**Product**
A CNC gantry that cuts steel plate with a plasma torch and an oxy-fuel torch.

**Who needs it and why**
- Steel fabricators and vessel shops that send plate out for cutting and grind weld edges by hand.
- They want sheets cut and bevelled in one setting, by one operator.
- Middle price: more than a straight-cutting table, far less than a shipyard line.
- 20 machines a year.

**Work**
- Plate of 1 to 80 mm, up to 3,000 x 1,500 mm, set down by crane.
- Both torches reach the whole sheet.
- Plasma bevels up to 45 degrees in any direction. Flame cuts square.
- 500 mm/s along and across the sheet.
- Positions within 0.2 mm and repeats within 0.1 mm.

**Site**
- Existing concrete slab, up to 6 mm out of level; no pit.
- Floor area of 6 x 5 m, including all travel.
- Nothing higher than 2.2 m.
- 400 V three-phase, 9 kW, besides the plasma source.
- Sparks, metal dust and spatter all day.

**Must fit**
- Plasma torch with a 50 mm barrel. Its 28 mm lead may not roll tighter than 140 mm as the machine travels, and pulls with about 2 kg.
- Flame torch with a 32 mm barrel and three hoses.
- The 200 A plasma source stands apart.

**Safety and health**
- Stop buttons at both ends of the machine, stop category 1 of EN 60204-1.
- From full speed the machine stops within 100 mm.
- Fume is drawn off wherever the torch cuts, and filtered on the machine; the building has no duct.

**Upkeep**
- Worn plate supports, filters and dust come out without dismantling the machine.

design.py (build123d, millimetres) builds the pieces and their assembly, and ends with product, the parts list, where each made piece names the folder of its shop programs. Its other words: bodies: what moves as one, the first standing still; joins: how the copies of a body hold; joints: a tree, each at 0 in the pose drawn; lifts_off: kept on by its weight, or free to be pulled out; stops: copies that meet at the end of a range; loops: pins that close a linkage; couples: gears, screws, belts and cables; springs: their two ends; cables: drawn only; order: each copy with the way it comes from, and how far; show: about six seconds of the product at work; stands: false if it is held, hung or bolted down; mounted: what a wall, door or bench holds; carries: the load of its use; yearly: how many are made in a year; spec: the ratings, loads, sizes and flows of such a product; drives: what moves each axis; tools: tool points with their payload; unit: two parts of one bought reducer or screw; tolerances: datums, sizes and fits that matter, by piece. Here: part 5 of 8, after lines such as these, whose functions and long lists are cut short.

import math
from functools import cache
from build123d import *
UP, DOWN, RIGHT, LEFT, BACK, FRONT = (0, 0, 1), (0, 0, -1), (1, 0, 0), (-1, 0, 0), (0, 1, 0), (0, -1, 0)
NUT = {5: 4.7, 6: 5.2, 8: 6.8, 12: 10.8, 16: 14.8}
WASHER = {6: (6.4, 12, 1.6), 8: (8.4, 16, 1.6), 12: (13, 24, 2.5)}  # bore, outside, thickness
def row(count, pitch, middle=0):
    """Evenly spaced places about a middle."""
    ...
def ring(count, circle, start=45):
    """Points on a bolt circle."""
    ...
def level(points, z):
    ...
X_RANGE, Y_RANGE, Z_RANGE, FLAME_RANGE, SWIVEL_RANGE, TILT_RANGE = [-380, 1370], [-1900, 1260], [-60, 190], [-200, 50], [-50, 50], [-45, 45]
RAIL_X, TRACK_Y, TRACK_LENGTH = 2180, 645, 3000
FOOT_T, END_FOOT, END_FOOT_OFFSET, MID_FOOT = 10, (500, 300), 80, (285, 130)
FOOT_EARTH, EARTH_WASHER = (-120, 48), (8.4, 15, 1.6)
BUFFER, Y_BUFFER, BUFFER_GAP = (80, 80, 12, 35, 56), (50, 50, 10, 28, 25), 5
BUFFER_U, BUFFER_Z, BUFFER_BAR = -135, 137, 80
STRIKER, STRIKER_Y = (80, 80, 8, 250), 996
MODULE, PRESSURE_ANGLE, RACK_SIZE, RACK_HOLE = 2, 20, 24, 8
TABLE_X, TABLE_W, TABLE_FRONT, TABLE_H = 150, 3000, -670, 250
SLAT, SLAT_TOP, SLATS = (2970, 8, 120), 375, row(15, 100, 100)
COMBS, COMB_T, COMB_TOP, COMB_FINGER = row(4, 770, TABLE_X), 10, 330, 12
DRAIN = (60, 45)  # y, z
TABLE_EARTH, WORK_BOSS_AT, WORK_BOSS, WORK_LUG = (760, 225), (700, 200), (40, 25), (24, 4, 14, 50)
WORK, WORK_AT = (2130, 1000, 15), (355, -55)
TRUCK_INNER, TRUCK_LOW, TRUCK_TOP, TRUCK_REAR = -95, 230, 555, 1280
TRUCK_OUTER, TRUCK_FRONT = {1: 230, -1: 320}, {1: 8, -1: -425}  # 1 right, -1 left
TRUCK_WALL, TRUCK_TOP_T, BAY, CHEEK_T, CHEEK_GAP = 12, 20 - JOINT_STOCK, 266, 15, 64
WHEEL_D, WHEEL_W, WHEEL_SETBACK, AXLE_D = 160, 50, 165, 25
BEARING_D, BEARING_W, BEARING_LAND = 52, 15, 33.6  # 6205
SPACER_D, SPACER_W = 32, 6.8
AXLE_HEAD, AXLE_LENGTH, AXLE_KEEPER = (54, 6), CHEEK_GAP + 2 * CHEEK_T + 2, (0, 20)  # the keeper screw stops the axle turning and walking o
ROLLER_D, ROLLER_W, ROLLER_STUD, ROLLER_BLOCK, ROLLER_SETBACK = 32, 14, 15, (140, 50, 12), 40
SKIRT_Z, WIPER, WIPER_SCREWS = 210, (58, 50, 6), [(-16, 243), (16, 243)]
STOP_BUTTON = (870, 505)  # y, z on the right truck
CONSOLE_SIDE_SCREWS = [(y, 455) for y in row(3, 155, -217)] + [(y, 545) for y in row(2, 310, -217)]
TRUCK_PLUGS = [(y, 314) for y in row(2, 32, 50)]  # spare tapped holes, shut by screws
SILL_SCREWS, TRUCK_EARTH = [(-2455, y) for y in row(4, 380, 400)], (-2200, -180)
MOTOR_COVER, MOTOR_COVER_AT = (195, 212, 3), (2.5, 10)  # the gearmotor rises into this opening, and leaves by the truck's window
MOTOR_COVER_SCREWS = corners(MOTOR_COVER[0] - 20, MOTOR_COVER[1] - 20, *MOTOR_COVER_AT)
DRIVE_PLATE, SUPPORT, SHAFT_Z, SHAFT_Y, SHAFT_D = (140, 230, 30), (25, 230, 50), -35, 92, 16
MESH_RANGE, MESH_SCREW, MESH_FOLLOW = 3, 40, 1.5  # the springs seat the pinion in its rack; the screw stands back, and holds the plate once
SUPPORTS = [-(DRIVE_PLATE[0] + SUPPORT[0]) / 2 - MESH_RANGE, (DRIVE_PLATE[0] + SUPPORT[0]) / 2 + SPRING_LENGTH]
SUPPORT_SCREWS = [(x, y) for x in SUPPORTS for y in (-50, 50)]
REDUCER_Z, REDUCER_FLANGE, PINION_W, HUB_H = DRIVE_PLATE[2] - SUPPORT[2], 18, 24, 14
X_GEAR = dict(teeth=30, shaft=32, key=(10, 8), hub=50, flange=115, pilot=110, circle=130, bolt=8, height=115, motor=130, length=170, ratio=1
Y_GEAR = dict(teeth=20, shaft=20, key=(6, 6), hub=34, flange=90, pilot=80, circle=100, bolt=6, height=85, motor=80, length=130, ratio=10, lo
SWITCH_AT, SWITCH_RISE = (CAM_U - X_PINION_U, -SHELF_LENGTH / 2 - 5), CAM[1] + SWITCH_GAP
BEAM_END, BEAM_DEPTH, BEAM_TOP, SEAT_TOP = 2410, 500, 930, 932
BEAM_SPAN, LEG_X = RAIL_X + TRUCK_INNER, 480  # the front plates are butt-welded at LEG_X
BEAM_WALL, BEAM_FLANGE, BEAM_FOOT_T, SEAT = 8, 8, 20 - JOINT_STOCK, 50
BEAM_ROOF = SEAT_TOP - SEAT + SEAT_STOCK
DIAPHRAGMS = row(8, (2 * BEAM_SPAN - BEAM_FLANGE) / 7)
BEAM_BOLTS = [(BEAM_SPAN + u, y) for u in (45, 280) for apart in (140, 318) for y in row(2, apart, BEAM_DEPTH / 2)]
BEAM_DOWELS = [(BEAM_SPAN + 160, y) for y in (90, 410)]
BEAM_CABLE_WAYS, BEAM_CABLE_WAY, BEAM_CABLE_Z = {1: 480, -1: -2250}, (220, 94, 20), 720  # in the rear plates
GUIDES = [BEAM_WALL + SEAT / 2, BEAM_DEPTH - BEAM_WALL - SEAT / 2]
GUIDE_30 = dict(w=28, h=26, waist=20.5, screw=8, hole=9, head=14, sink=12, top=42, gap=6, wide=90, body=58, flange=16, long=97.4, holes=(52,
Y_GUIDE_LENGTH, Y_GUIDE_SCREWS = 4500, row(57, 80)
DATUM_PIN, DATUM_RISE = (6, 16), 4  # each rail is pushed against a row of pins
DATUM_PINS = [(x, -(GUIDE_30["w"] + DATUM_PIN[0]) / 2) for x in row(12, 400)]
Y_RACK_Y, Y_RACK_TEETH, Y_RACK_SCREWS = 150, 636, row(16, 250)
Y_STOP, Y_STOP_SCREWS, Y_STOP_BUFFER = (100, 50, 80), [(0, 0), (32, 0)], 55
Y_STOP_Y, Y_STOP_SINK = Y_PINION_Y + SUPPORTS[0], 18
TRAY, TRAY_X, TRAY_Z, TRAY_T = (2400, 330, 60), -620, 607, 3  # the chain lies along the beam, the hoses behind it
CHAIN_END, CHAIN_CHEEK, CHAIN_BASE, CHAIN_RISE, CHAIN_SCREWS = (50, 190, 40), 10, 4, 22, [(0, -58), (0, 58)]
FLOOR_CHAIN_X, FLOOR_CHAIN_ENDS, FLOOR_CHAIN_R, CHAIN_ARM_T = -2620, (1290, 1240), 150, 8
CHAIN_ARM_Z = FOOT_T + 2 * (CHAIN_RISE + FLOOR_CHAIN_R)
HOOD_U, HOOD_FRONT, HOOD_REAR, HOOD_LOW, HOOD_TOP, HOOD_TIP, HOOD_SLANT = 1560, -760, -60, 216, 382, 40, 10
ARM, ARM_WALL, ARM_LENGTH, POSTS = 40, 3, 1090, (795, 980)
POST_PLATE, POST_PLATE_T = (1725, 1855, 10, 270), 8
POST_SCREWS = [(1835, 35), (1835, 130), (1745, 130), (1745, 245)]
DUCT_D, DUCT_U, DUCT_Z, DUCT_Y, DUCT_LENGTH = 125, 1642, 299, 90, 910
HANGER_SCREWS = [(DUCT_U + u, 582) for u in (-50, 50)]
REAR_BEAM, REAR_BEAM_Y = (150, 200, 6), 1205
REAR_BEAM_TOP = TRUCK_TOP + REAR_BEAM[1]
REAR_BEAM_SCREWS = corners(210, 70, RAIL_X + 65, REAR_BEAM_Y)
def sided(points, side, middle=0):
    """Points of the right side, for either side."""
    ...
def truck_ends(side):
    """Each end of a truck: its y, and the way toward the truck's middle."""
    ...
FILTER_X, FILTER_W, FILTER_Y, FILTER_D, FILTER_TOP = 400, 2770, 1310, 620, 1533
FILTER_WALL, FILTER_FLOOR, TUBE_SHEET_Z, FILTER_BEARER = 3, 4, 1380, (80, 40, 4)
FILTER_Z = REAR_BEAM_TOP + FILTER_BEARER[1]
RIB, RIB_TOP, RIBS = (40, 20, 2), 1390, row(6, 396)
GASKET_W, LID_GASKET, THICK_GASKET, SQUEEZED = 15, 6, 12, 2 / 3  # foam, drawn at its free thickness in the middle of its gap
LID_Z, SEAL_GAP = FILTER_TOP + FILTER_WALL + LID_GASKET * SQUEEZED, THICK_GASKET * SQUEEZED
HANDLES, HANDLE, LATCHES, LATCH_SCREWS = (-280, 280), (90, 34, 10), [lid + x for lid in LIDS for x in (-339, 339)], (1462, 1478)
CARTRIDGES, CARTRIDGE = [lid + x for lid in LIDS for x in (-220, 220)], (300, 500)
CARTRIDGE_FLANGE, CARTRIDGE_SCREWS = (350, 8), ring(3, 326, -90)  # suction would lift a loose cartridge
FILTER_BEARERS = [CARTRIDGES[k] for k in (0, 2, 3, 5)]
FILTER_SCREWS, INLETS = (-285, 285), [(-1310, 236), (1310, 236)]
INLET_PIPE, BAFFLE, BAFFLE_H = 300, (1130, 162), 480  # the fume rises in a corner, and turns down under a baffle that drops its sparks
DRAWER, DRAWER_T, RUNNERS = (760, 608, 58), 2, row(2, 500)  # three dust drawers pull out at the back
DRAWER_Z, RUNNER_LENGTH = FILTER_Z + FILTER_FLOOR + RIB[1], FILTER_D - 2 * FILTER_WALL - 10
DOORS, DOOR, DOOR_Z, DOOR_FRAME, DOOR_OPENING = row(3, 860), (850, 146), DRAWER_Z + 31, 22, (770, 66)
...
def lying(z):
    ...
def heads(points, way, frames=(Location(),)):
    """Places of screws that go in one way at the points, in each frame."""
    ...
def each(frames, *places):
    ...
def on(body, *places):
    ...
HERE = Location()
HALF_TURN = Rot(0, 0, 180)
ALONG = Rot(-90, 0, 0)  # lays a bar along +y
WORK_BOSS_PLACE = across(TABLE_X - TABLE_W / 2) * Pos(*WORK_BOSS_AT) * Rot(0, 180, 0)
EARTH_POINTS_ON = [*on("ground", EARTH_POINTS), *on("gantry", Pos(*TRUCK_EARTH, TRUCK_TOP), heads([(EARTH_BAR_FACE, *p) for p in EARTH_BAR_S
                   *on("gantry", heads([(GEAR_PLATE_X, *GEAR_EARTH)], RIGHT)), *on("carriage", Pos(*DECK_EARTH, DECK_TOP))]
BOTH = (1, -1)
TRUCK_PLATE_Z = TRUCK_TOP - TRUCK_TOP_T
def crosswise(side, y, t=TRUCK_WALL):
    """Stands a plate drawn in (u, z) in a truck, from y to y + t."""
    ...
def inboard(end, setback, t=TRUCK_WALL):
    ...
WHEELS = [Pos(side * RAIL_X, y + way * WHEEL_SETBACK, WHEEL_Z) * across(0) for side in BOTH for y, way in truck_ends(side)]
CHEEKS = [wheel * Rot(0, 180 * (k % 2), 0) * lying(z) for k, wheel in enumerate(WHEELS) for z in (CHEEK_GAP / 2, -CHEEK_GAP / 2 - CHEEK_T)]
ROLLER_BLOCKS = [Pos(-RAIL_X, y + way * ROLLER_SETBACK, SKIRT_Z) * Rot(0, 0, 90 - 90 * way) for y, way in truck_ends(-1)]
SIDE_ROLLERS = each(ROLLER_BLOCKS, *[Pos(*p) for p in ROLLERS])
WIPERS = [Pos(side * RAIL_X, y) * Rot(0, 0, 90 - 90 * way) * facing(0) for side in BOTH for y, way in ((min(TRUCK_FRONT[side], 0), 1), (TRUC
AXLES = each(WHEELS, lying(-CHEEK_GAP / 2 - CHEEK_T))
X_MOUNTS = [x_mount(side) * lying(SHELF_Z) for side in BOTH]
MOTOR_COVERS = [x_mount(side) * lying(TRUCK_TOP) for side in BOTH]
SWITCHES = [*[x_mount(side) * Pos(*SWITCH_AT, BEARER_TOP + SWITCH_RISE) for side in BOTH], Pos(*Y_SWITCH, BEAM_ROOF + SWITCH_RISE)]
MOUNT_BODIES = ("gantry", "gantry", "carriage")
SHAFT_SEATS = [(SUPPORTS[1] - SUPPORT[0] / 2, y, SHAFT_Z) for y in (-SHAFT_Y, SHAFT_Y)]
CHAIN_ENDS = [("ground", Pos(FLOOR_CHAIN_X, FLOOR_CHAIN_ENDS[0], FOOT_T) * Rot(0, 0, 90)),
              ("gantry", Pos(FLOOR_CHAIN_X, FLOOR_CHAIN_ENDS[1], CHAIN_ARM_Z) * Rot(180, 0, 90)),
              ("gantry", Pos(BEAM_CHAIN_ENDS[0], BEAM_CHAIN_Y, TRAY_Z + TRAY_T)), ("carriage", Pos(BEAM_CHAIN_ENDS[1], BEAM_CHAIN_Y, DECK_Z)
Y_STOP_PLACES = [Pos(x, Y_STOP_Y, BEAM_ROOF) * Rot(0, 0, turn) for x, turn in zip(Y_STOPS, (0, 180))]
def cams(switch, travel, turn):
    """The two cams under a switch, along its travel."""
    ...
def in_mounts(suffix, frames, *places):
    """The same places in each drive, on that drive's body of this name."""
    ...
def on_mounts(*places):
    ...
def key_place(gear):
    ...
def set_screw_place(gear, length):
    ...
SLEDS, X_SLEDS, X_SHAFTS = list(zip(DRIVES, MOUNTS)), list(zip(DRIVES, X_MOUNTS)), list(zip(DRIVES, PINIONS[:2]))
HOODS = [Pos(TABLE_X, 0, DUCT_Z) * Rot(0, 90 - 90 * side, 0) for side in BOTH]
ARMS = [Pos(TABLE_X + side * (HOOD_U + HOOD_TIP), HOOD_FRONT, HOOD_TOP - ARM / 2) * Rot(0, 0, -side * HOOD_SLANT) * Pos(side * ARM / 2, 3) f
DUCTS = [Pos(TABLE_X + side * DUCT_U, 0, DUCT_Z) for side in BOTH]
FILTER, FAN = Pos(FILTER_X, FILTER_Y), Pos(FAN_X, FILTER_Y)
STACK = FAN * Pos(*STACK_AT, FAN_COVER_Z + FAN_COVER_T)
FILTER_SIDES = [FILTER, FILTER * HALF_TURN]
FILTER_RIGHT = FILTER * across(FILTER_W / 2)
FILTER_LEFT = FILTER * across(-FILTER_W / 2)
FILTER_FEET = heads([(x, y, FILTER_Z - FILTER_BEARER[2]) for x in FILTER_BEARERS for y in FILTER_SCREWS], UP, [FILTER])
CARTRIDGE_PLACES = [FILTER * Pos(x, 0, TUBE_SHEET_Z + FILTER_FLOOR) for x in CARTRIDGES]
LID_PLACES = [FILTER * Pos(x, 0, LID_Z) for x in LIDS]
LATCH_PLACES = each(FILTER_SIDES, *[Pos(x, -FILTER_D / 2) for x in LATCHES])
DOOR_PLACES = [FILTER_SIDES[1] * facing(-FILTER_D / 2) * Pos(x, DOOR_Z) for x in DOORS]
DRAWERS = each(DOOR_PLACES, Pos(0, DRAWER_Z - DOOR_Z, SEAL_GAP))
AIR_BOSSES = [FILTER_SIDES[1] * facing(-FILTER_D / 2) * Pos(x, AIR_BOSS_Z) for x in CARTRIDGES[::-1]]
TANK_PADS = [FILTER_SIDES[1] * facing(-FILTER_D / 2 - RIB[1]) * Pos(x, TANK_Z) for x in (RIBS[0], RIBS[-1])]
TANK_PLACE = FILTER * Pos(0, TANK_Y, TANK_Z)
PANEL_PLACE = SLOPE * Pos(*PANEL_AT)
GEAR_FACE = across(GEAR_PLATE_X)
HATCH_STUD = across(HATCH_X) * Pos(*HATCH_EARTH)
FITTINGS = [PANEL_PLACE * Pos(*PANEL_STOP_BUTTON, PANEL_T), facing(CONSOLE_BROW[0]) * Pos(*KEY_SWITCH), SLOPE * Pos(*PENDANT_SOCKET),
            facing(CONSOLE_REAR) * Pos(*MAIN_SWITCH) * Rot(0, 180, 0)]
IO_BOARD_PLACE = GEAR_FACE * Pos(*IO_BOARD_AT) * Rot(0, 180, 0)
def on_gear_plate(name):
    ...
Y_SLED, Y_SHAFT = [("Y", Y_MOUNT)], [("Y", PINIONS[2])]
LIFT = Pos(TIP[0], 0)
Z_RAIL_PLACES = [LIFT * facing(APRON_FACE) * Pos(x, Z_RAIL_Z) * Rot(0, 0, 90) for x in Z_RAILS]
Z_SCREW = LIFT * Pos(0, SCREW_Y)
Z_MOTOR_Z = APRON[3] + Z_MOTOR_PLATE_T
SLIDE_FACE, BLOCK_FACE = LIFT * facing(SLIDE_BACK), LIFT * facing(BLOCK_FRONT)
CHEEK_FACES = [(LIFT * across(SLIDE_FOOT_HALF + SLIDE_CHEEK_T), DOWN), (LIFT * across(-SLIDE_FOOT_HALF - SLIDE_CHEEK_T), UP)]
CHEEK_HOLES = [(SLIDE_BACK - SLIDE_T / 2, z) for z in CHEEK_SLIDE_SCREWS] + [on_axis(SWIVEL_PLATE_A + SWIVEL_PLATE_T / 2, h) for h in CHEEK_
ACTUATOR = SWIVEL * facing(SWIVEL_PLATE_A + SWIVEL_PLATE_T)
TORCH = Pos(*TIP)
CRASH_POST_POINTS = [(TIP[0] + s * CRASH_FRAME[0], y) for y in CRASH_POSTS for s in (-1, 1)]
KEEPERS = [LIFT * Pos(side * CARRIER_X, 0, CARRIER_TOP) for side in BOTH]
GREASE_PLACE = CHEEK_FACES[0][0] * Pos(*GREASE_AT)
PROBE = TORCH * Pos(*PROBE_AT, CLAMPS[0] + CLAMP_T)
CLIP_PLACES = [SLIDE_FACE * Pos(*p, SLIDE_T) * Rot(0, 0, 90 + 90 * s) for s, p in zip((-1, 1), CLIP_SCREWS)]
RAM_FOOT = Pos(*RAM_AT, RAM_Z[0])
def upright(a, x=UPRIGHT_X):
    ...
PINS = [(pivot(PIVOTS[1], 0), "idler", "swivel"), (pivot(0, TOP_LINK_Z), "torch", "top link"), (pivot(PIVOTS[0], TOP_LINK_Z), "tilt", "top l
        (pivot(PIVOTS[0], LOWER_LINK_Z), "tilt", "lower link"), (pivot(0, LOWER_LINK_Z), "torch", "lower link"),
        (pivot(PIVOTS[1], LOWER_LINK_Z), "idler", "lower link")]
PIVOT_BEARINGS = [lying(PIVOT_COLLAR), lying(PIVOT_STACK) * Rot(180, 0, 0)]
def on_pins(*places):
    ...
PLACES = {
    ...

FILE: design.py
    "Slat comb": on("ground", [across(x - COMB_T / 2) for x in COMBS]),
    "Slat": on("ground", [Pos(TABLE_X, y, SLAT_TOP - SLAT[2]) for y in SLATS]),
    "Drain cock": on("ground", across(TABLE_X + TABLE_W / 2) * Pos(*DRAIN)),
    "Work boss": on("ground", WORK_BOSS_PLACE),
    "Work lug": on("ground", WORK_BOSS_PLACE * lying(WORK_BOSS[1])),
    "Work lead washer": on("ground", WORK_BOSS_PLACE * lying(WORK_BOSS[1] + WORK_LUG[1])),
    "Work lead screw": on("ground", WORK_BOSS_PLACE * lying(WORK_BOSS[1] + WORK_LUG[1] + WASHER[12][2])),
    "Earth washer": EARTH_POINTS_ON,
    "Earth stud": [(body, place * lying(EARTH_WASHER[2])) for body, place in EARTH_POINTS_ON],
    "Work plate": on("ground", Pos(*WORK_AT, SLAT_TOP)),
    # end trucks
    "Right truck top": on("gantry", lying(TRUCK_PLATE_Z)),
    "Left truck top": on("gantry", lying(TRUCK_PLATE_Z)),
    "Motor cover": on("gantry", MOTOR_COVERS),
    "Motor cover screw, thread lock": on("gantry", heads(level(MOTOR_COVER_SCREWS, MOTOR_COVER[2]), DOWN, MOTOR_COVERS)),
    "Right inner wall": on("gantry", across(BEAM_SPAN)),
    "Right outer wall": on("gantry", across(RAIL_X + TRUCK_OUTER[1] - TRUCK_WALL)),
    "Left inner wall": on("gantry", across(-BEAM_SPAN - TRUCK_WALL)),
    "Left outer wall": on("gantry", across(-RAIL_X - TRUCK_OUTER[-1])),
    "Right end plate": on("gantry", crosswise(1, TRUCK_REAR - TRUCK_WALL)),
    "Left end plate": on("gantry", [crosswise(-1, inboard(end, 0)) for end in truck_ends(-1)]),
    "Right bulkhead": on("gantry", [crosswise(1, inboard(end, TRUCK_WALL + BAY)) for end in truck_ends(1)], crosswise(1, TRUCK_FRONT[1])),
    "Left bulkhead": on("gantry", [crosswise(-1, inboard(end, TRUCK_WALL + BAY)) for end in truck_ends(-1)]),
    "Wheel cheek": on("gantry", CHEEKS),
    "Right drive shelf": on("gantry", X_MOUNTS[0]),
    "Left drive shelf": on("gantry", X_MOUNTS[1]),
    "Roller block": on("gantry", ROLLER_BLOCKS),
    "Striker": on("gantry", [Pos(side * (RAIL_X + BUFFER_U), STRIKER_Y, BUFFER_Z - BUFFER[0] / 2) for side in BOTH]),
    "Truck plug, thread lock": on("gantry", heads([(-BEAM_SPAN, *p) for p in TRUCK_PLUGS], LEFT)),
    "Wheel": [(f"wheel {k + 1}", wheel) for k, wheel in enumerate(WHEELS)],
    "Bearing outer ring": [(f"wheel {k + 1}", wheel * lying(z)) for z in (-WHEEL_W / 2, WHEEL_W / 2 - BEARING_W) for k, wheel in enumerate(WHEELS)],
    "Bearing inner ring": on("gantry", [wheel * lying(z) for z in (-WHEEL_W / 2, WHEEL_W / 2 - BEARING_W) for wheel in WHEELS]),
    "Inner spacer": on("gantry", each(WHEELS, lying(BEARING_W - WHEEL_W / 2))),
    "Outer spacer": on("gantry", each(WHEELS, lying(WHEEL_W / 2), lying(-WHEEL_W / 2 - SPACER_W))),
    "Axle": on("gantry", AXLES),
    "Axle keeper screw, thread lock": on("gantry", heads(level([AXLE_KEEPER], -AXLE_HEAD[1]), UP, AXLES)),
    "Roller stud": on("gantry", SIDE_ROLLERS),
    "Side roller": [(f"side roller {k + 1}", place) for k, place in enumerate(SIDE_ROLLERS)],
    "Roller nut": on("gantry", each(SIDE_ROLLERS, lying(ROLLER_BLOCK[2]))),
    "Wiper": on("gantry", WIPERS),
    "Wiper screw": on("gantry", heads(level(WIPER_SCREWS, WIPER[2]), DOWN, WIPERS)),
    "Home switch": list(zip(MOUNT_BODIES, SWITCHES)),
    "Switch nut": on("gantry", heads(level([SWITCH_AT], 0), UP, X_MOUNTS)) + on("carriage", Pos(*Y_SWITCH, DECK_TOP)),
    "Limit cam": on("ground", *[cams(switch, X_RANGE, 90) for switch in SWITCHES[:2]]),
    "Y limit cam": on("gantry", cams(SWITCHES[2], Y_RANGE, 0)),
    # sprung rack drives
    "Shaft support": on_mounts(*[Pos(x, 0) for x in SUPPORTS]),
    "Support screw": on_mounts(*heads(level(SUPPORT_SCREWS, 12 - SUPPORT[2]), UP)),
    "Mesh screw": on_mounts(*heads([(-DRIVE_PLATE[0] / 2 - MESH_FOLLOW - MESH_SCREW, 0, SHAFT_Z)], RIGHT)),
    "Mesh lock nut": on_mounts(*heads([(SUPPORTS[0] - SUPPORT[0] / 2, 0, SHAFT_Z)], RIGHT)),
    "Guide shaft": on_mounts(*heads(SHAFT_SEATS, RIGHT)),
    "Mesh spring": on_mounts(*heads(SHAFT_SEATS, RIGHT)),
    "Guide bush": in_mounts("sled", SLEDS, *[heads([(s * DRIVE_PLATE[0] / 2, y, SHAFT_Z)], (-s, 0, 0))[0] for s in BOTH for y in (-SHAFT_Y, SHAFT_Y)]),
    "X drive plate": in_mounts("sled", X_SLEDS, lying(REDUCER_Z)),
    "X reducer": in_mounts("sled", X_SLEDS, lying(REDUCER_Z)),
    "X reducer screw": in_mounts("sled", X_SLEDS, *heads(level(ring(4, X_GEAR["circle"]), REDUCER_Z + REDUCER_FLANGE), DOWN)),
    "X motor stator": in_mounts("sled", X_SLEDS, lying(REDUCER_Z + X_GEAR["height"])),
    "X motor rotor": in_mounts("rotor", X_SLEDS, lying(REDUCER_Z + X_GEAR["height"])),
    "X output shaft": in_mounts("pinion", X_SHAFTS, lying(REDUCER_Z)),
    "X key": in_mounts("pinion", X_SHAFTS, key_place(X_GEAR)),
    "X pinion": in_mounts("pinion", X_SHAFTS, lying(X_GEAR["low"])),
    "X pinion set screw": in_mounts("pinion", X_SHAFTS, set_screw_place(X_GEAR, 8)),
    # beam
    "Beam left bottom": on("gantry", lying(TRUCK_TOP)),
    "Beam right bottom": on("gantry", lying(TRUCK_TOP)),
    "Beam foot": on("gantry", lying(TRUCK_TOP), lying(TRUCK_TOP + BEAM_FOOT_T) * Rot(0, 180, 0)),
    "Diaphragm": on("gantry", [across(x - BEAM_FLANGE / 2) for x in DIAPHRAGMS]),
    "Beam left front": on("gantry", facing(BEAM_WALL)),
    "Beam right front": on("gantry", facing(BEAM_WALL)),
    "Beam left rear": on("gantry", facing(BEAM_DEPTH)),
    "Beam right rear": on("gantry", facing(BEAM_DEPTH)),
    "Beam left roof": on("gantry", lying(BEAM_ROOF - BEAM_FLANGE)),
    "Beam right roof": on("gantry", lying(BEAM_ROOF - BEAM_FLANGE)),
    "Beam end": on("gantry", across(BEAM_END - BEAM_WALL), across(-BEAM_END)),
    "Beam lug": on("gantry", [Pos(side * BEAM_END, BEAM_DEPTH / 2) * Rot(0, 0, 90 - 90 * side) * facing(7.5) for side in BOTH]),
    "Guide seat": on("gantry", [Pos(0, y, BEAM_ROOF) for y in GUIDES]),
    "Datum pin": on("gantry", [Pos(x, y + aside, SEAT_TOP + DATUM_RISE - DATUM_PIN[1]) for y in GUIDES for x, aside in DATUM_PINS]),
    "Tray nut": on("gantry", heads(level(CHAIN_SCREWS, -TRAY_T), UP, [CHAIN_ENDS[2][1]])),
    "Chain tray": on("gantry", Pos(TRAY_X, BEAM_DEPTH, TRAY_Z)),
    "Beam grommet": on("gantry", [Pos(x, BEAM_DEPTH, BEAM_CABLE_Z) * ALONG for x in BEAM_CABLE_WAYS.values()]),
    "Chain arm": on("gantry", Pos(FLOOR_CHAIN_X, FLOOR_CHAIN_ENDS[1], CHAIN_ARM_Z)),
    "Chain end": CHAIN_ENDS,
    "Chain screw": [(body, screw) for body, end in CHAIN_ENDS for screw in heads(level(CHAIN_SCREWS, CHAIN_BASE), DOWN, [end])],
    "Beam dowel": on("gantry", [Pos(*p, TRUCK_PLATE_Z) for side in BOTH for p in sided(BEAM_DOWELS, side)]),
    "Beam bolt, thread lock": on("gantry", *[heads(level(sided(BEAM_BOLTS, side), TRUCK_TOP + BEAM_FOOT_T), DOWN) for side in BOTH]),
    "Y guide rail": on("gantry", [Pos(0, y, SEAT_TOP) for y in GUIDES]),
    "Y guide screw": on("gantry", heads([(x, y, SEAT_TOP + GUIDE_30["h"] - GUIDE_30["sink"]) for y in GUIDES for x in Y_GUIDE_SCREWS], DOWN)),
    "Y rack": on("gantry", Pos(0, Y_RACK_Y, BEAM_ROOF) * Rot(0, 0, 90)),
    "Y rack screw": on("gantry", heads([(x, Y_RACK_Y + RACK_HOLE, BEAM_ROOF + RACK_SIZE - 7) for x in Y_RACK_SCREWS], DOWN)),
    "Y stop": on("gantry", Y_STOP_PLACES),
    "Y stop screw": on("gantry", heads(level(Y_STOP_SCREWS, Y_STOP[2] - Y_STOP_SINK), DOWN, Y_STOP_PLACES)),
    "Y buffer": on("gantry", heads([(-Y_STOP[0] / 2, 0, Y_STOP_BUFFER)], RIGHT, Y_STOP_PLACES)),
    "Rear beam": on("gantry", Pos(0, REAR_BEAM_Y, TRUCK_TOP)),
    "Rear beam cap": on("gantry", [across(x) * Pos(REAR_BEAM_Y, TRUCK_TOP + REAR_BEAM[1] / 2) for x in (BEAM_END - 4, -BEAM_END)]),
    "Rear beam screw, thread lock": on("gantry", *[heads(level(sided(REAR_BEAM_SCREWS, side), TRUCK_TOP + REAR_BEAM[2]), DOWN) for side in BOTH]),
    # side hoods and ducts
    "Hood wall": on("gantry", HOODS),
    "Hood plate": on("gantry", each(HOODS, lying(HOOD_HALF - 3), lying(-HOOD_HALF))),
    "Hood mouth": on("gantry", each(HOODS, across(HOOD_U))),
    "Duct collar": on("gantry", each(DUCTS, Pos(0, HOOD_REAR) * ALONG), [FILTER * Pos(*p, FILTER_Z - 50) for p in INLETS[::-1]]),
    "Hood arm": on("gantry", each(ARMS, ALONG)),
    "Arm cap": on("gantry", each(ARMS, Pos(0, -3) * ALONG, Pos(0, ARM_LENGTH) * ALONG)),
    "Hood post": on("gantry", each(ARMS, *[Pos(0, y, ARM / 2) for y in POSTS])),
    "Post plate": on("gantry", [Pos(TABLE_X, 0, TRUCK_TOP - POST_PLATE_T / 2) * Rot(0, 90 - 90 * side, 0) * lying(-POST_PLATE_T / 2) for side in BOTH]),
    "Post screw": on("gantry", *[heads(level(sided(POST_SCREWS, side, TABLE_X), TRUCK_TOP - POST_PLATE_T), UP) for side in BOTH]),
    "Sleeve hose": on("gantry", each(DUCTS, Pos(0, HOOD_REAR + 15))),
    "Fume duct": on("gantry", each(DUCTS, Pos(0, DUCT_Y) * ALONG)),
    "Duct hanger": on("gantry", each(DUCTS, facing(BEAM_DEPTH + 6))),
    "Hanger screw, thread lock": on("gantry", heads([(x, BEAM_DEPTH + 6, z) for side in BOTH for x, z in sided(HANGER_SCREWS, side, TABLE_X)], FRONT)),
    "Right riser hose": on("gantry", DUCTS[0] * Pos(0, DUCT_Y + DUCT_LENGTH - 40)),
    "Left riser hose": on("gantry", DUCTS[1] * Pos(0, DUCT_Y + DUCT_LENGTH - 40)),
    "Hose clip": on("gantry", each(DUCTS, *[Pos(0, y) * ALONG * Rot(0, 0, -90) for y in (HOOD_REAR + 33, DUCT_Y + 20, DUCT_Y + DUCT_LENGTH - 20)]),
                    [FILTER * Pos(*p, FILTER_Z - 30) * Rot(0, 0, 90) for p in INLETS[::-1]]),
    # filter
    "Filter bearer": on("gantry", [FILTER * Pos(x, 0, REAR_BEAM_TOP) for x in FILTER_BEARERS], [FAN * Pos(x, 0, REAR_BEAM_TOP) for x, _ in LEGS[::2]]),
    "Regulator stud": on("gantry", heads(level(REGULATOR_STUDS, 0), DOWN, [FILTER_RIGHT])),
    "Filter floor": on("gantry", FILTER * lying(FILTER_Z)),
    "Filter front": on("gantry", FILTER * facing(FILTER_WALL - FILTER_D / 2)),
    "Filter back": on("gantry", FILTER * facing(FILTER_D / 2)),
    "Filter left end": on("gantry", FILTER * across(-FILTER_W / 2)),
    "Filter right end": on("gantry", FILTER * across(FILTER_W / 2 - FILTER_WALL)),
    "Tube sheet": on("gantry", FILTER * lying(TUBE_SHEET_Z)),
    "Inlet pipe": on("gantry", [FILTER * Pos(*p, FILTER_Z + FILTER_FLOOR) for p in INLETS]),
    "Spark baffle": on("gantry", [FILTER * lying(TUBE_SHEET_Z - BAFFLE_H / 2) * Rot(0, 90 - 90 * side, 0) for side in BOTH]),
    "Drawer runner": on("gantry", [FILTER * Pos(door + x, -RUNNER_LENGTH / 2, DRAWER_Z - RIB[1] / 2) * ALONG for door in DOORS for x in RUNNERS]),
    "Blow nozzle": on("gantry", [FILTER * Pos(x, 0, AIR_BOSS_Z) * facing(NOZZLE_REACH) for x in CARTRIDGES]),
    "Air boss": on("gantry", AIR_BOSSES),
    "Air elbow": on("gantry", each(AIR_BOSSES, lying(AIR_BOSS[1]))),
    "Filter rim": on("gantry", FILTER * lying(FILTER_TOP)),
    "Filter rib": on("gantry", [FILTER * Pos(x, -(FILTER_D + RIB[1]) / 2, FILTER_Z + FILTER_FLOOR) for x in RIBS],
                     FILTER * Pos((FILTER_W + RIB[1]) / 2, 0, FILTER_Z + FILTER_FLOOR) * Rot(0, 0, 90)),
    "Back rib": on("gantry", [FILTER_SIDES[1] * Pos(x, -(FILTER_D + RIB[1]) / 2, BACK_RIB_Z) for x in RIBS]),
    "Tank pad": on("gantry", TANK_PADS),
    "Header tank": on("gantry", TANK_PLACE),
    "Tank screw, thread lock": on("gantry", heads(level(TANK_SCREWS, TANK_PAD[2] + TANK_FOOT_T), DOWN, TANK_PADS)),
    "Filter lug": on("gantry", each(FILTER_SIDES, *[Pos(FILTER_W / 2, 0) * facing(y + 5) for y in row(2, FILTER_D - 30)])),
    "Filter washer": on("gantry", FILTER_FEET),
    "Filter screw, thread lock": on("gantry", each(FILTER_FEET, lying(WASHER[8][2]))),
    "Filter cartridge": on("gantry", CARTRIDGE_PLACES),
    "Cartridge screw, thread lock": on("gantry", heads(level(CARTRIDGE_SCREWS, CARTRIDGE_FLANGE[1]), DOWN, CARTRIDGE_PLACES)),
    "Lid gasket": on("gantry", each(LID_PLACES, lying(-LID_GASKET * (1 + SQUEEZED) / 2))),
    "Duct gasket": on("gantry", FILTER_LEFT * Pos(0, OUTLET_Z, -(THICK_GASKET + SEAL_GAP) / 2)),
    "Filter lid": on("gantry", LID_PLACES),
    "Lid handle": on("gantry", each(LID_PLACES, *[Pos(x, 0, 3) for x in HANDLES]), each(DOOR_PLACES, lying(SEAL_GAP + 3))),
    "Lid latch": on("gantry", LATCH_PLACES),
    "Latch screw, thread lock": on("gantry", heads([(0, -2, z) for z in LATCH_SCREWS], BACK, LATCH_PLACES)),
    "Door frame": on("gantry", DOOR_PLACES),
    "Door gasket": on("gantry", each(DOOR_PLACES, lying((SEAL_GAP - THICK_GASKET) / 2))),
    "Dust door": on("gantry", each(DOOR_PLACES, lying(SEAL_GAP))),
    "Dust drawer": on("gantry", DRAWERS),
    "Drawer end": on("gantry", each(DRAWERS, lying(-DRAWER[1]))),
    "Door screw": on("gantry", heads(level(DOOR_SCREWS, SEAL_GAP + 3), DOWN, DOOR_PLACES)),
    "Air regulator": on("gantry", FILTER * Pos(FILTER_W / 2, 0)),
    "Regulator nut": on("gantry", heads(level(REGULATOR_STUDS, 3), DOWN, [FILTER_RIGHT])),
    # fan
    "Stand leg": on("gantry", [FAN * Pos(*p, FILTER_Z) for p in LEGS]),
    "Stand arch": on("gantry", [FAN * lying(STAND_TOP) * facing(y + 3) for y in row(2, STAND[1] - 26)]),
    "Stand top": on("gantry", FAN * lying(STAND_TOP)),
    "Fan scroll": on("gantry", FAN * lying(STAND_TOP + STAND_T) * Rot(0, 0, STACK_TURN)),
    "Fan post": on("gantry", [FAN * Pos(*p, STAND_TOP + STAND_T) for p in FAN_POSTS]),
    "Fan tongue": on("gantry", FAN * lying(STAND_TOP + STAND_T) * Rot(0, 0, TONGUE_AT) * facing(TONGUE[1] / 2)),
    "Fan motor": on("gantry", FAN * lying(STAND_TOP)),
    "Fan motor rotor": on("fan", FAN * lying(STAND_TOP)),
    "Fan motor screw": on("gantry", heads(level(FAN_MOTOR_SCREWS, STAND_TOP - 14), UP, [FAN])),
    "Impeller": on("fan", FAN * lying(STAND_TOP)),
    "Fan key": on("fan", FAN * Pos(0, FAN_SHAFT / 2 - 4, STAND_TOP + FAN_SHAFT_LENGTH / 2) * ALONG),
    "Fan washer": on("fan", FAN * lying(STAND_TOP + FAN_HUB[1])),
    "Impeller screw, thread lock": on("fan", FAN * lying(STAND_TOP + FAN_HUB[1] + FAN_WASHER[1])),
    "Fan cover": on("gantry", FAN * lying(FAN_COVER_Z)),
    "Inlet flange": on("gantry", FAN * lying(FAN_COVER_Z + FAN_COVER_T)),
    "Inlet screw, thread lock": on("gantry", heads(level(INLET_SCREWS, FAN_COVER_Z + FAN_COVER_T + INLET_FLANGE[1]), DOWN, [FAN])),
    "Fan inlet": on("gantry", FAN * lying(FAN_COVER_Z + FAN_COVER_T + INLET_FLANGE[1])),
    "Fan duct": on("gantry", FAN * lying(FAN_DUCT_Z)),
    "Fan duct roof": on("gantry", FAN * lying(FAN_DUCT_Z)),
    "Duct flange": on("gantry", FAN * across(FAN_DUCT_RIGHT)),
    "Outlet neck": on("gantry", STACK),
    "Outlet branch": on("gantry", [STACK * lying(FORK_H) * turn * Rot(FORK_ANGLE, 0, 0) for turn in (HERE, HALF_TURN)]),
    "Fan cover screw, thread lock": on("gantry", heads(level(FAN_POSTS, FAN_COVER_Z + FAN_COVER_T), DOWN, [FAN])),
    # console
    "Hatch nut": on("gantry", heads(level(HATCH_SCREWS, CONSOLE_T), DOWN, [across(CONSOLE_LEFT)])),
    "Cooler nut": on("gantry", heads(level(COOLER_SCREWS, -CONSOLE_T), UP, [Pos(*COOLER_AT, CONSOLE_TOP)])),
    "Panel nut": on("gantry", heads(level(PANEL_SCREWS, -CONSOLE_T), UP, [PANEL_PLACE])),
    "Console lower side": on("gantry", across(CONSOLE_RIGHT)),
    "Console upper side": on("gantry", across(CONSOLE_RIGHT)),
    "Console outer side": on("gantry", across(CONSOLE_LEFT)),
    "Console front": on("gantry", HERE),
    "Console brow": on("gantry", facing(CONSOLE_BROW[0] + CONSOLE_T)),
    "Console back": on("gantry", facing(CONSOLE_REAR)),
    "Console roof": on("gantry", lying(CONSOLE_TOP - CONSOLE_T)),
    "Console sill": on("gantry", lying(TRUCK_TOP)),
    "Console shelf": on("gantry", HERE),
    "Side seam strip": on("gantry", across(CONSOLE_RIGHT - CONSOLE_T)),
    "Brow seam strip": on("gantry", facing(CONSOLE_BROW[0] + 2 * CONSOLE_T)),
    "Gear plate": on("gantry", GEAR_FACE),
    "Mast": on("gantry", Pos(*MAST_AT, CONSOLE_TOP)),
    "Beacon": on("gantry", Pos(*MAST_AT, CONSOLE_TOP + MAST[1])),
    "Beacon set screw": on("gantry", heads([(0, MAST[0] / 2 + 6, -10)], FRONT, [Pos(*MAST_AT, CONSOLE_TOP + MAST[1])])),
    "Mast grommet": on("gantry", Pos(*MAST_AT, CONSOLE_TOP)),
    "Console grommet": on("gantry", heads([(FAN_WAY[0], CONSOLE_REAR, FAN_WAY[1])], FRONT)),
    "Shelf grommet": on("gantry", Pos(*SHELF_WAY, CONSOLE_NOTCH[2] + CONSOLE_T)),
    "Sill grommet": on("gantry", Pos(*SUPPLY_WAY, TRUCK_TOP + SILL_T)),
    "Earth bar": on("gantry", across(EARTH_BAR_FACE)),
    "Earth bar screw": on("gantry", heads(level(EARTH_BAR_SCREWS, CONSOLE_T), DOWN, [across(CONSOLE_RIGHT)])),
    "Mains filter": on("gantry", across(CONSOLE_RIGHT)),
    "Side plate": on("gantry", across(CONSOLE_RIGHT + CONSOLE_T)),
    "Mains filter screw": on("gantry", heads(level(MAINS_FILTER_SCREWS, CONSOLE_T + SIDE_PLATE[2]), DOWN, [across(CONSOLE_RIGHT)])),
    "X amplifier": on_gear_plate("X amplifier"),
    "Servo amplifier": on_gear_plate("Servo amplifier"),
    "CNC computer": on_gear_plate("CNC computer"),
    "Power supply": on_gear_plate("Power supply"),
    "Breaker block": on_gear_plate("Breaker block"),
    "Motor protector": on_gear_plate("Motor protector"),
    "Fuse block": on_gear_plate("Fuse block"),
    "Contactor": on_gear_plate("Contactor"),
    "Safety relay": on_gear_plate("Safety relay"),
    "Terminal strip": on_gear_plate("Terminal strip"),
    "Lifter amplifier": on_gear_plate("Lifter amplifier"),
    "Switchgear screw, nylon patch": on("gantry", heads(level(SWITCHGEAR_SCREWS, -3), UP, [GEAR_FACE])),
    "IO board": on("gantry", IO_BOARD_PLACE * lying(STANDOFF_H)),

    "Board standoff": on("gantry", [IO_BOARD_PLACE * Pos(*p) for p in IO_BOARD_SCREWS]) + on("carriage", [Pos(*p, DECK_TOP) for p in CONTACT_BOARD_POSTS]),
    "Board screw": (on("gantry", heads(level(IO_BOARD_SCREWS, STANDOFF_H + BOARD_T), DOWN, [IO_BOARD_PLACE]))
                    + on("carriage", heads(level(CONTACT_BOARD_POSTS, DECK_TOP + STANDOFF_H + BOARD_T), DOWN))),
    "Operator panel": on("gantry", PANEL_PLACE),
    "Keypad": on("gantry", PANEL_PLACE),
    "Screen": on("gantry", PANEL_PLACE),
    "Keypad screw": on("gantry", heads(level(KEYPAD_SCREWS + SCREEN_SCREWS, -6), UP, [PANEL_PLACE])),
    "Panel screw": on("gantry", heads(level(PANEL_SCREWS, PANEL_T), DOWN, [PANEL_PLACE])),
    "Stop button": on("gantry", FITTINGS[0], across(RAIL_X + TRUCK_OUTER[1]) * Pos(*STOP_BUTTON)),
    "Key switch": on("gantry", FITTINGS[1]),
    "Pendant socket": on("gantry", FITTINGS[2]),
    "Main switch": on("gantry", FITTINGS[3]),
    "Ring nut": on("gantry", [place * lying(-t) * Rot(0, 180, 0) for place, t in zip(FITTINGS, (PANEL_T, CONSOLE_T, CONSOLE_T, CONSOLE_T))]),
    "Pendant": on("gantry", SLOPE * Pos(*PENDANT_AT)),
    "Pendant magnet": on("gantry", [SLOPE * Pos(*PENDANT_AT) * Pos(*p) for p in PENDANT_MAGNETS]),
    "Roof cooler": on("gantry", Pos(*COOLER_AT, CONSOLE_TOP)),
    "Cooler screw, thread lock": on("gantry", heads(level(COOLER_SCREWS, 3), DOWN, [Pos(*COOLER_AT, CONSOLE_TOP)])),
    "Sill screw, thread lock": on("gantry", heads(level(SILL_SCREWS, TRUCK_TOP + SILL_T), DOWN)),
    "Console screw, thread lock": on("gantry", heads(level(CONSOLE_SIDE_SCREWS, CONSOLE_T), DOWN, [across(CONSOLE_RIGHT)])),
    "Hatch gasket": on("gantry", across((HATCH_X + CONSOLE_LEFT - HATCH_GASKET) / 2)),
    "Console hatch": on("gantry", across(HATCH_X - HATCH_T)),
    "Hatch stud": on("gantry", HATCH_STUD),
    "Hatch earth nut": on("gantry", HATCH_STUD * lying(2)),
    "Hatch screw": on("gantry", heads(level(HATCH_SCREWS, 0), UP, [across(HATCH_X - HATCH_T)])),
    "Box foot": on("ground", Pos(*FLOOR_BOX_AT)),
    "Floor box": on("ground", Pos(*FLOOR_BOX_AT, FOOT_T)),
    "Gas panel": on("ground", Pos(*GAS_PANEL_AT, FOOT_T)),
    "Floor box screw, thread lock": on("ground", heads(level(FLOOR_BOX_SCREWS, FOOT_T + 3), DOWN, [Pos(*FLOOR_BOX_AT)]),
                                       heads(level(GAS_PANEL_SCREWS, FOOT_T + 3), DOWN, [Pos(*GAS_PANEL_AT)])),
    # carriage
    "Y guide block": on("carriage", [Pos(x, y, SEAT_TOP) for x, y in Y_BLOCKS]),
    "Carriage deck": on("carriage", lying(DECK_Z)),
    "Y block screw": on("carriage", heads(level(Y_BLOCK_SCREWS, DECK_TOP), DOWN)),
    "Lifter apron": on("carriage", facing(DECK[2])),
    "Flame apron": on("carriage", facing(DECK[2])),
    "Carriage gusset": on("carriage", across(APRON[0]), across(APRON[1] - GUSSET_T)),
    "Gas frame": on("carriage", across(DECK[1])),
    "Laser nose": on("carriage", HERE),
    "Plate laser": on("carriage", across(DECK[1])),
    "Laser screw, thread lock": on("carriage", heads(level(LASER_SCREWS, -3), UP, [across(DECK[1])])),
    "Y drive plate": in_mounts("sled", Y_SLED, lying(REDUCER_Z)),
    "Y reducer": in_mounts("sled", Y_SLED, lying(REDUCER_Z)),
    "Y reducer screw": in_mounts("sled", Y_SLED, *heads(level(ring(4, Y_GEAR["circle"]), REDUCER_Z + REDUCER_FLANGE), DOWN)),
    "Y motor stator": in_mounts("sled", Y_SLED, lying(REDUCER_Z + Y_GEAR["height"])),
    "Y motor rotor": in_mounts("rotor", Y_SLED, lying(REDUCER_Z + Y_GEAR["height"])),
    "Y output shaft": in_mounts("pinion", Y_SHAFT, lying(REDUCER_Z)),
    "Y key": in_mounts("pinion", Y_SHAFT, key_place(Y_GEAR)),
    "Y pinion": in_mounts("pinion", Y_SHAFT, lying(Y_GEAR["low"])),
    "Y pinion set screw": in_mounts("pinion", Y_SHAFT, set_screw_place(Y_GEAR, 6)),
    "Arc igniter": on("carriage", Pos(*IGNITER[1], DECK_TOP)),
    "Gas manifold": on("carriage", Pos(*MANIFOLD[1], DECK_TOP)),
    "Junction box": on("carriage", Pos(*JUNCTION[1], DECK_TOP)),
    "Deck screw, nylon patch": on("carriage", heads(level(BOX_SCREWS, DECK_TOP + 4), DOWN)),
    "Contact board": on("carriage", Pos(*CONTACT_BOARD_AT, DECK_TOP + STANDOFF_H)),
    # plasma lifter
    "Z guide rail": on("carriage", Z_RAIL_PLACES),
    "Z guide screw": on("carriage", heads([(z, 0, GUIDE_20["h"] - GUIDE_20["sink"]) for z in Z_RAIL_SCREWS], DOWN, Z_RAIL_PLACES)),
    "Z stop screw": on("carriage", heads(level(Z_STOPS, 0), DOWN, [LIFT * facing(APRON_FACE)])),
    "Z guide block": on("slide", each(Z_RAIL_PLACES, *[Pos(z - Z_RAIL_Z, 0) for z in Z_BLOCKS])),
    "Slide riser": on("slide", [SLIDE_FACE * Pos(x, sum(Z_BLOCKS) / 2, -RISER[2]) for x in Z_RAILS]),
    "Slide plate": on("slide", SLIDE_FACE),
    "Z block screw": on("slide", heads(level(Z_BLOCK_SCREWS, SLIDE_T), DOWN, [SLIDE_FACE])),
    "Cable clip": on("slide", CLIP_PLACES),
    "Cable clip screw": on("slide", each(CLIP_PLACES, lying(1.6))),
    "Nut bracket": on("slide", Z_SCREW * lying(NUT_Z)),
    "Nut bracket screw": on("slide", heads([(x, NUT_Z - NUT_BRACKET_T / 2, SLIDE_T) for x in NUT_BRACKET_SCREWS], DOWN, [SLIDE_FACE])),
    "Ball nut": on("slide", Z_SCREW * lying(NUT_Z)),
    "Ball nut screw": on("slide", heads(level(NUT_SCREWS, NUT_Z + 10), DOWN, [Z_SCREW])),
    "Ball screw": on("Z screw", Z_SCREW * lying(SCREW_SHOULDER)),
    "Screw bearing": on("carriage", Z_SCREW * lying(SCREW_SHOULDER)),
    "Screw bearing rings": on("Z screw", Z_SCREW * lying(SCREW_SHOULDER)),
    "Screw lock nut": on("Z screw", Z_SCREW * lying(SCREW_SHOULDER + 26)),
    "Screw bearing screw": on("carriage", heads([(x, -7.5, z) for x, z in SCREW_BEARING_SCREWS], BACK, [Z_SCREW])),
    "Coupling": on("Z screw", Z_SCREW * lying(COUPLING_Z)),
    "Coupling set screw": on("Z screw", heads([(0, -13, COUPLING_Z + 6.5), (0, -15, COUPLING_Z + COUPLING_LENGTH - 6.5)], BACK, [Z_SCREW])),
    "Z motor plate": on("carriage", Z_SCREW * lying(APRON[3])),
    "Z motor plate screw": on("carriage", heads([(x, DECK[2] - APRON_T / 2, Z_MOTOR_Z) for x in Z_MOTOR_PLATE_SCREWS], DOWN, [LIFT])),
    "Z motor stator": on("carriage", Z_SCREW * lying(Z_MOTOR_Z)),
    "Z motor rotor": on("Z screw", Z_SCREW * lying(Z_MOTOR_Z)),
    "Z motor screw": on("carriage", heads(level(ring(4, Z_MOTOR["circle"]), Z_MOTOR_Z + 6), DOWN, [Z_SCREW])),
    # bevel head
    "Slide cheek": on("slide", LIFT * across(SLIDE_FOOT_HALF)),
    "Left slide cheek": on("slide", LIFT * across(-SLIDE_FOOT_HALF - SLIDE_CHEEK_T)),
    "Cheek screw": on("slide", *[heads(level(CHEEK_HOLES, 0), way, [face]) for face, way in CHEEK_FACES]),
    "Cheek dowel": on("slide", *[heads([(*on_axis(SWIVEL_PLATE_A + SWIVEL_PLATE_T / 2, h), CHEEK_DOWEL * way[2]) for h in CHEEK_DOWELS], way, [face])
                                 for face, way in CHEEK_FACES]),
    "Grease block": on("slide", GREASE_PLACE),
    "Grease block screw": on("slide", heads(level(GREASE_SCREWS, GREASE_BLOCK[2]), DOWN, [GREASE_PLACE])),
    "Swivel plate": on("slide", ACTUATOR),
    "Swivel actuator": on("slide", ACTUATOR),
    "Swivel flange": on("swivel", ACTUATOR),
    "Actuator screw": on("slide", heads(level(ACTUATOR_SCREWS, SWIVEL_PLATE_T), DOWN, [ACTUATOR])),
    "Slide front": on("slide", BLOCK_FACE),
    "Slide top": on("slide", LIFT * lying(BLOCK_TOP)),
    "Slide screw, thread lock": on("slide", heads([(side * CARRIER_X, z, BLOCK_T) for side in BOTH for z in BLOCK_FRONT_SCREWS], DOWN, [BLOCK_FACE]),
                                   heads([(side * CARRIER_X, y, BLOCK_TOP + BLOCK_T) for side in BOTH for y in BLOCK_TOP_SCREWS], DOWN, [LIFT])),
    "Slide grommet": on("slide", BLOCK_FACE * Pos(*TILT_CABLE_WAY, BLOCK_T)),
    "Swivel neck": on("swivel", SWIVEL * facing(HUB_A + HUB_T + NECK_LENGTH)),
    "Swivel hub": on("swivel", SWIVEL * facing(HUB_A + HUB_T)),
    "Hub screw": on("swivel", heads(level(HUB_SCREWS, 0), DOWN, [SWIVEL * facing(HUB_A)])),
    "Swivel arm": on("swivel", SWIVEL * across(LINK_X)),
    "Arm screw": on("swivel", heads([(LINK_X, HUB_A + HUB_T / 2 + a, h) for a, h in ARM_SCREWS], RIGHT, [SWIVEL])),
    "Arm dowel": on("swivel", heads([(LINK_X + ARM_DOWEL + 2, HUB_A + HUB_T / 2 + a, h) for a, h in ARM_DOWELS], RIGHT, [SWIVEL])),
    "Drive upright": on("tilt", upright(PIVOTS[0])),
    "Tilt motor": on("tilt", upright(PIVOTS[0], UPRIGHT_FACE)),
    "Tilt shaft": on("swivel", SWIVEL * across(UPRIGHT_FACE) * Pos(PIVOTS[0], 0)),
    "Tilt key": on("swivel", SWIVEL * Pos(LINK_X + LINK_T - TILT_SEAT / 2, PIVOTS[0] + TILT_SHAFT / 2 - TILT_KEYWAY[0]) * ALONG * Rot(0, 0, 90)),
    "Tilt motor screw": on("tilt", heads(level(TILT_SCREWS, 4), UP, [upright(PIVOTS[0])])),
    "Tilt set screw": on("swivel", heads([(LINK_X + LINK_T - ARM_NOSE_T / 2, PIVOTS[0], TILT_SHAFT / 2 + 7.99)], DOWN, [SWIVEL])),
    "Idler upright": on("idler", upright(PIVOTS[1])),
    "Top link": on("top link", lying(TOP_LINK_Z) * SWIVEL * across(LINK_X)),
    "Lower link": on("lower link", lying(LOWER_LINK_Z) * SWIVEL * across(LINK_X)),
    "Pivot pin": on_pins(HERE),
    "Pivot inner ring": on_pins(*PIVOT_BEARINGS),
    "Pivot outer ring": [(body, pin * place) for place in PIVOT_BEARINGS for pin, _, body in PINS],
    "Pivot spacer": on_pins(lying(PIVOT_COLLAR + PIVOT_BEARING[2] + PIVOT_PRELOAD / 2)),
    "Pivot washer": on_pins(lying(PIVOT_STACK)),
    "Pivot screw": on_pins(lying(PIVOT_STACK + PIVOT_WASHER[2])),
    "Torch plate": on("torch", TORCH * across(UPRIGHT_X)),
    "Torch clamp": on("torch", TORCH * lying(CLAMPS[0])),
    "Bracket top": on("torch", TORCH * lying(CLAMPS[1])),
    "Bracket screw": on("torch", heads([(UPRIGHT_X + UPRIGHT_T / 2, y, CLAMPS[1] + CLAMP_T) for y in BRACKET_SCREWS], DOWN, [TORCH])),
    "Bracket guard": on("torch", TORCH),
    "Guard screw, thread lock": on("torch", heads([(UPRIGHT_X + UPRIGHT_T / 2, BRACKET_FRONT - GUARD_T, z) for z in GUARD_SCREWS], BACK, [TORCH])),
    "Clamp screw": on("torch", heads([(CLAMP_EAR[0], -CLAMP_EAR[1], z + CLAMP_T / 2) for z in CLAMPS], BACK, [TORCH]),
                      heads([(UPRIGHT_X, y, CLAMPS[0] + CLAMP_T / 2) for y in CLAMP_SCREWS], RIGHT, [TORCH])),
    "Torch body": on("torch", TORCH),
    "Torch cap": on("torch", TORCH),
    "Torch nozzle": on("torch", TORCH),
    "Swirl ring": on("torch", TORCH),
    "Electrode": on("torch", TORCH),
    "Plate probe": on("torch", PROBE),
    "Probe rod": on("probe", PROBE),
    "Contact sensor": on("torch", TORCH * across(UPRIGHT_X)),
    "Sensor screw": on("torch", heads(level(SENSOR_SCREWS, -SENSOR_T), UP, [TORCH * across(UPRIGHT_X)])),
    "Frame keeper": on("slide", KEEPERS),
    "Carrier screw": on("slide", heads([(0, y, 0) for y in CARRIER_SCREWS], UP, KEEPERS)),
    "Frame carrier": on("slide", LIFT * lying(CARRIER_TOP - CARRIER_T)),
    "Frame magnet": on("slide", each(KEEPERS, Pos(0, CRASH_MAGNET_Y, -CARRIER_T))),
    "Crash frame": on("slide", LIFT * lying(CRASH_Z)),
    "Crash post": on("slide", [Pos(*p, CRASH_Z) for p in CRASH_POST_POINTS[:2]]),
    "Frame washer": on("slide", *[heads(level(CRASH_POST_POINTS, z), DOWN) for z in (CARRIER_TOP - CARRIER_T - WASHER[6][2], CARRIER_TOP)]),
    "Lower frame nut": on("slide", heads(level(CRASH_POST_POINTS, CARRIER_TOP - CARRIER_T - WASHER[6][2] - NUT[6]), DOWN)),
    "Upper frame nut": on("slide", heads(level(CRASH_POST_POINTS, CARRIER_TOP + WASHER[6][2]), DOWN)),
    # flame station
    "Flame lifter": on("carriage", HERE),
    "Flame ram": on("flame slide", RAM_FOOT),
    "Lifter screw": on("carriage", heads([(x, DECK[2] - 15 - LIFTER_EAR, z) for x, z in LIFTER_SCREWS], BACK)),
    "Flame holder": on("flame slide", RAM_FOOT),
    "Ram screw": on("flame slide", heads(level(RAM_SCREWS, -HOLDER_T), UP, [RAM_FOOT])),
    "Flame torch": on("flame slide", RAM_FOOT * Pos(*FLAME_TOOLS["torch"][0])),
    "Flame sensor": on("flame slide", RAM_FOOT * Pos(*FLAME_TOOLS["sensor"][0])),
    "Pilot burner": on("flame slide", RAM_FOOT * Pos(*FLAME_TOOLS["pilot"][0])),
    "Holder set screw": on("flame slide", *[heads([(x + s * (d / 2 + 9.97), y, -HOLDER_T / 2)], (-s, 0, 0), [RAM_FOOT])
                                            for s, ((x, y), d) in zip((-1, -1, 1), FLAME_TOOLS.values())]),
    # carriage covers
    "Lifter cover": on("carriage", HERE),
    "Lifter cover side": on("carriage", across(APRON[1])),
    "Lifter hatch side": on("carriage", across(APRON[0] - COVER_T)),
    "Lifter hatch nut": on("carriage", heads(level(LIFTER_HATCH_SCREWS, 0), DOWN, [across(APRON[0])])),
    "Lifter hatch": on("carriage", across(APRON[0] - 2 * COVER_T)),
    "Lifter hatch screw, thread lock": on("carriage", heads(level(LIFTER_HATCH_SCREWS, 0), UP, [across(APRON[0] - 2 * COVER_T)])),
    "Lifter cover back": on("carriage", facing(COVER_REAR)),
    "Lead stub": on("carriage", facing(COVER_FRONT) * Pos(*STUB_AT)),
    "Boom bar": on("carriage", [facing(COVER_FRONT) * Pos(x, BOOM_Z) for x in BOOM_X]),
    "Boom strut": on("carriage", [facing(COVER_FRONT) * Pos(x - s * (BOOM + STRUT) / 2, STRUT_Z) * Rot(-STRUT_SLOPE, 0, 0) for x, s in zip(BOOM_X, (-1, 1))]),
    "Boom cross bar": on("carriage", Pos(0, COVER_FRONT - BOOM_LENGTH + 10, BOOM_Z - 5)),
    "Lead hanger": on("carriage", Pos(HANGER_X, COVER_FRONT - BOOM_LENGTH + 10, BOOM_Z - 5)),
    "Slot brush": on("carriage", facing(COVER_FRONT)),
    "Brush screw": on("carriage", heads(level(SLOT_STRIP_SCREWS, 4), DOWN, [facing(COVER_FRONT)])),
    "Brush nut": on("carriage", heads(level(SLOT_STRIP_SCREWS, -COVER_T), UP, [facing(COVER_FRONT)])),
    "Cover screw, thread lock": on("carriage", heads(level(GUSSET_SCREWS, 0), UP, [across(APRON[0] - COVER_T)]),
                                   heads(level(GUSSET_SCREWS, COVER_T), DOWN, [across(APRON[1])])),
    "Gas cover": on("carriage", HERE),
    "Gas cover side": on("carriage", across(GAS_COVER_X[2])),
    "Gas cover cheek": on("carriage", across(GAS_COVER_X[1] - COVER_T)),
    "Grommet": on("carriage", facing(COVER_FRONT) * Pos(*LEAD_WAY), heads([(x, COVER_REAR, z) for x, z in COVER_WAYS], FRONT),
                  heads(level(HOSE_WAYS, GAS_COVER[1][1]), DOWN)),
    "Gas cover screw, thread lock": on("carriage", heads(level(GAS_COVER_SCREWS, COVER_T), DOWN, [across(GAS_COVER_X[2])])),
}


def copies(name, piece):
    return [place * piece for _, place in PLACES[name]]


if __name__ == "__main__":
    assembly = Compound(children=[
        *copies("End foot", make_end_foot()),  # End foot
        *copies("Mid foot", make_mid_foot()),  # Mid foot
        *copies("Anchor bolt", make_anchor_bolt()),  # Anchor bolt
        *copies("Levelling stud", make_fastener(*FASTENERS["Levelling stud"])),  # Levelling stud
        *copies("Stud lock nut", make_fastener(*FASTENERS["Stud lock nut"])),  # Stud lock nut
        *copies("Lower levelling nut", make_fastener(*FASTENERS["Lower levelling nut"])),  # Lower levelling nut
        *copies("Upper levelling nut", make_fastener(*FASTENERS["Upper levelling nut"])),  # Upper levelling nut
        *copies("Saddle", make_saddle()),  # Saddle
        *copies("Bearer", make_bearer()),  # Bearer
        *copies("Bearer brace", make_bearer_brace()),  # Bearer brace
        *copies("Bearer cap", make_bearer_cap()),  # Bearer cap
        *copies("Run-out bearer", make_run_out_bearer()),  # Run-out bearer
        *copies("Running rail", make_running_rail()),  # Running rail
        *copies("Rail screw, thread lock", make_fastener(*FASTENERS["Rail screw, thread lock"])),  # Rail screw, thread lock
        *copies("X rack", make_x_rack()),  # X rack
        *copies("X rack screw", make_fastener(*FASTENERS["X rack screw"])),  # X rack screw
        *copies("Rail stop", make_rail_stop()),  # Rail stop
        *copies("Rail stop screw", make_fastener(*FASTENERS["Rail stop screw"])),  # Rail stop screw
        *copies("Buffer block", make_buffer_block()),  # Buffer block
        *copies("Buffer", make_buffer()),  # Buffer
        *copies("Table long wall", make_table_long_wall()),  # Table long wall
        *copies("Table left wall", make_table_left_wall()),  # Table left wall
        *copies("Table right wall", make_table_right_wall()),  # Table right wall
        *copies("Table floor", make_table_floor()),  # Table floor
        *copies("Slat comb", make_slat_comb()),  # Slat comb
        *copies("Slat", make_slat()),  # Slat
        *copies("Drain cock", make_drain_cock()),  # Drain cock
        *copies("Work boss", make_work_boss()),  # Work boss
        *copies("Work lug", make_work_lug()),  # Work lug
        *copies("Work lead washer", make_fastener(*FASTENERS["Work lead washer"])),  # Work lead washer
        *copies("Work lead screw", make_fastener(*FASTENERS["Work lead screw"])),  # Work lead screw
        *copies("Earth washer", make_earth_washer()),  # Earth washer
        *copies("Earth stud", make_fastener(*FASTENERS["Earth stud"])),  # Earth stud
        *copies("Work plate", make_work_plate()),  # Work plate
        *copies("Right truck top", make_right_truck_top()),  # Right truck top
        *copies("Left truck top", make_left_truck_top()),  # Left truck top
        *copies("Motor cover", make_motor_cover()),  # Motor cover
        *copies("Motor cover screw, thread lock", make_fastener(*FASTENERS["Motor cover screw, thread lock"])),  # Motor cover screw, thread lock
        *copies("Right inner wall", make_right_inner_wall()),  # Right inner wall
        *copies("Right outer wall", make_right_outer_wall()),  # Right outer wall
        *copies("Left inner wall", make_left_inner_wall()),  # Left inner wall
        *copies("Left outer wall", make_left_outer_wall()),  # Left outer wall
        *copies("Right end plate", make_right_end_plate()),  # Right end plate
        *copies("Left end plate", make_left_end_plate()),  # Left end plate
        *copies("Right bulkhead", make_right_bulkhead()),  # Right bulkhead
        *copies("Left bulkhead", make_left_bulkhead()),  # Left bulkhead
        *copies("Wheel cheek", make_wheel_cheek()),  # Wheel cheek
        *copies("Right drive shelf", make_right_drive_shelf()),  # Right drive shelf
        *copies("Left drive shelf", make_left_drive_shelf()),  # Left drive shelf
        *copies("Roller block", make_roller_block()),  # Roller block
        *copies("Striker", make_striker()),  # Striker
        *copies("Truck plug, thread lock", make_fastener(*FASTENERS["Truck plug, thread lock"])),  # Truck plug, thread lock
        *copies("Wheel", make_wheel()),  # Wheel
        *copies("Bearing outer ring", make_bearing_outer_ring()),  # Bearing outer ring
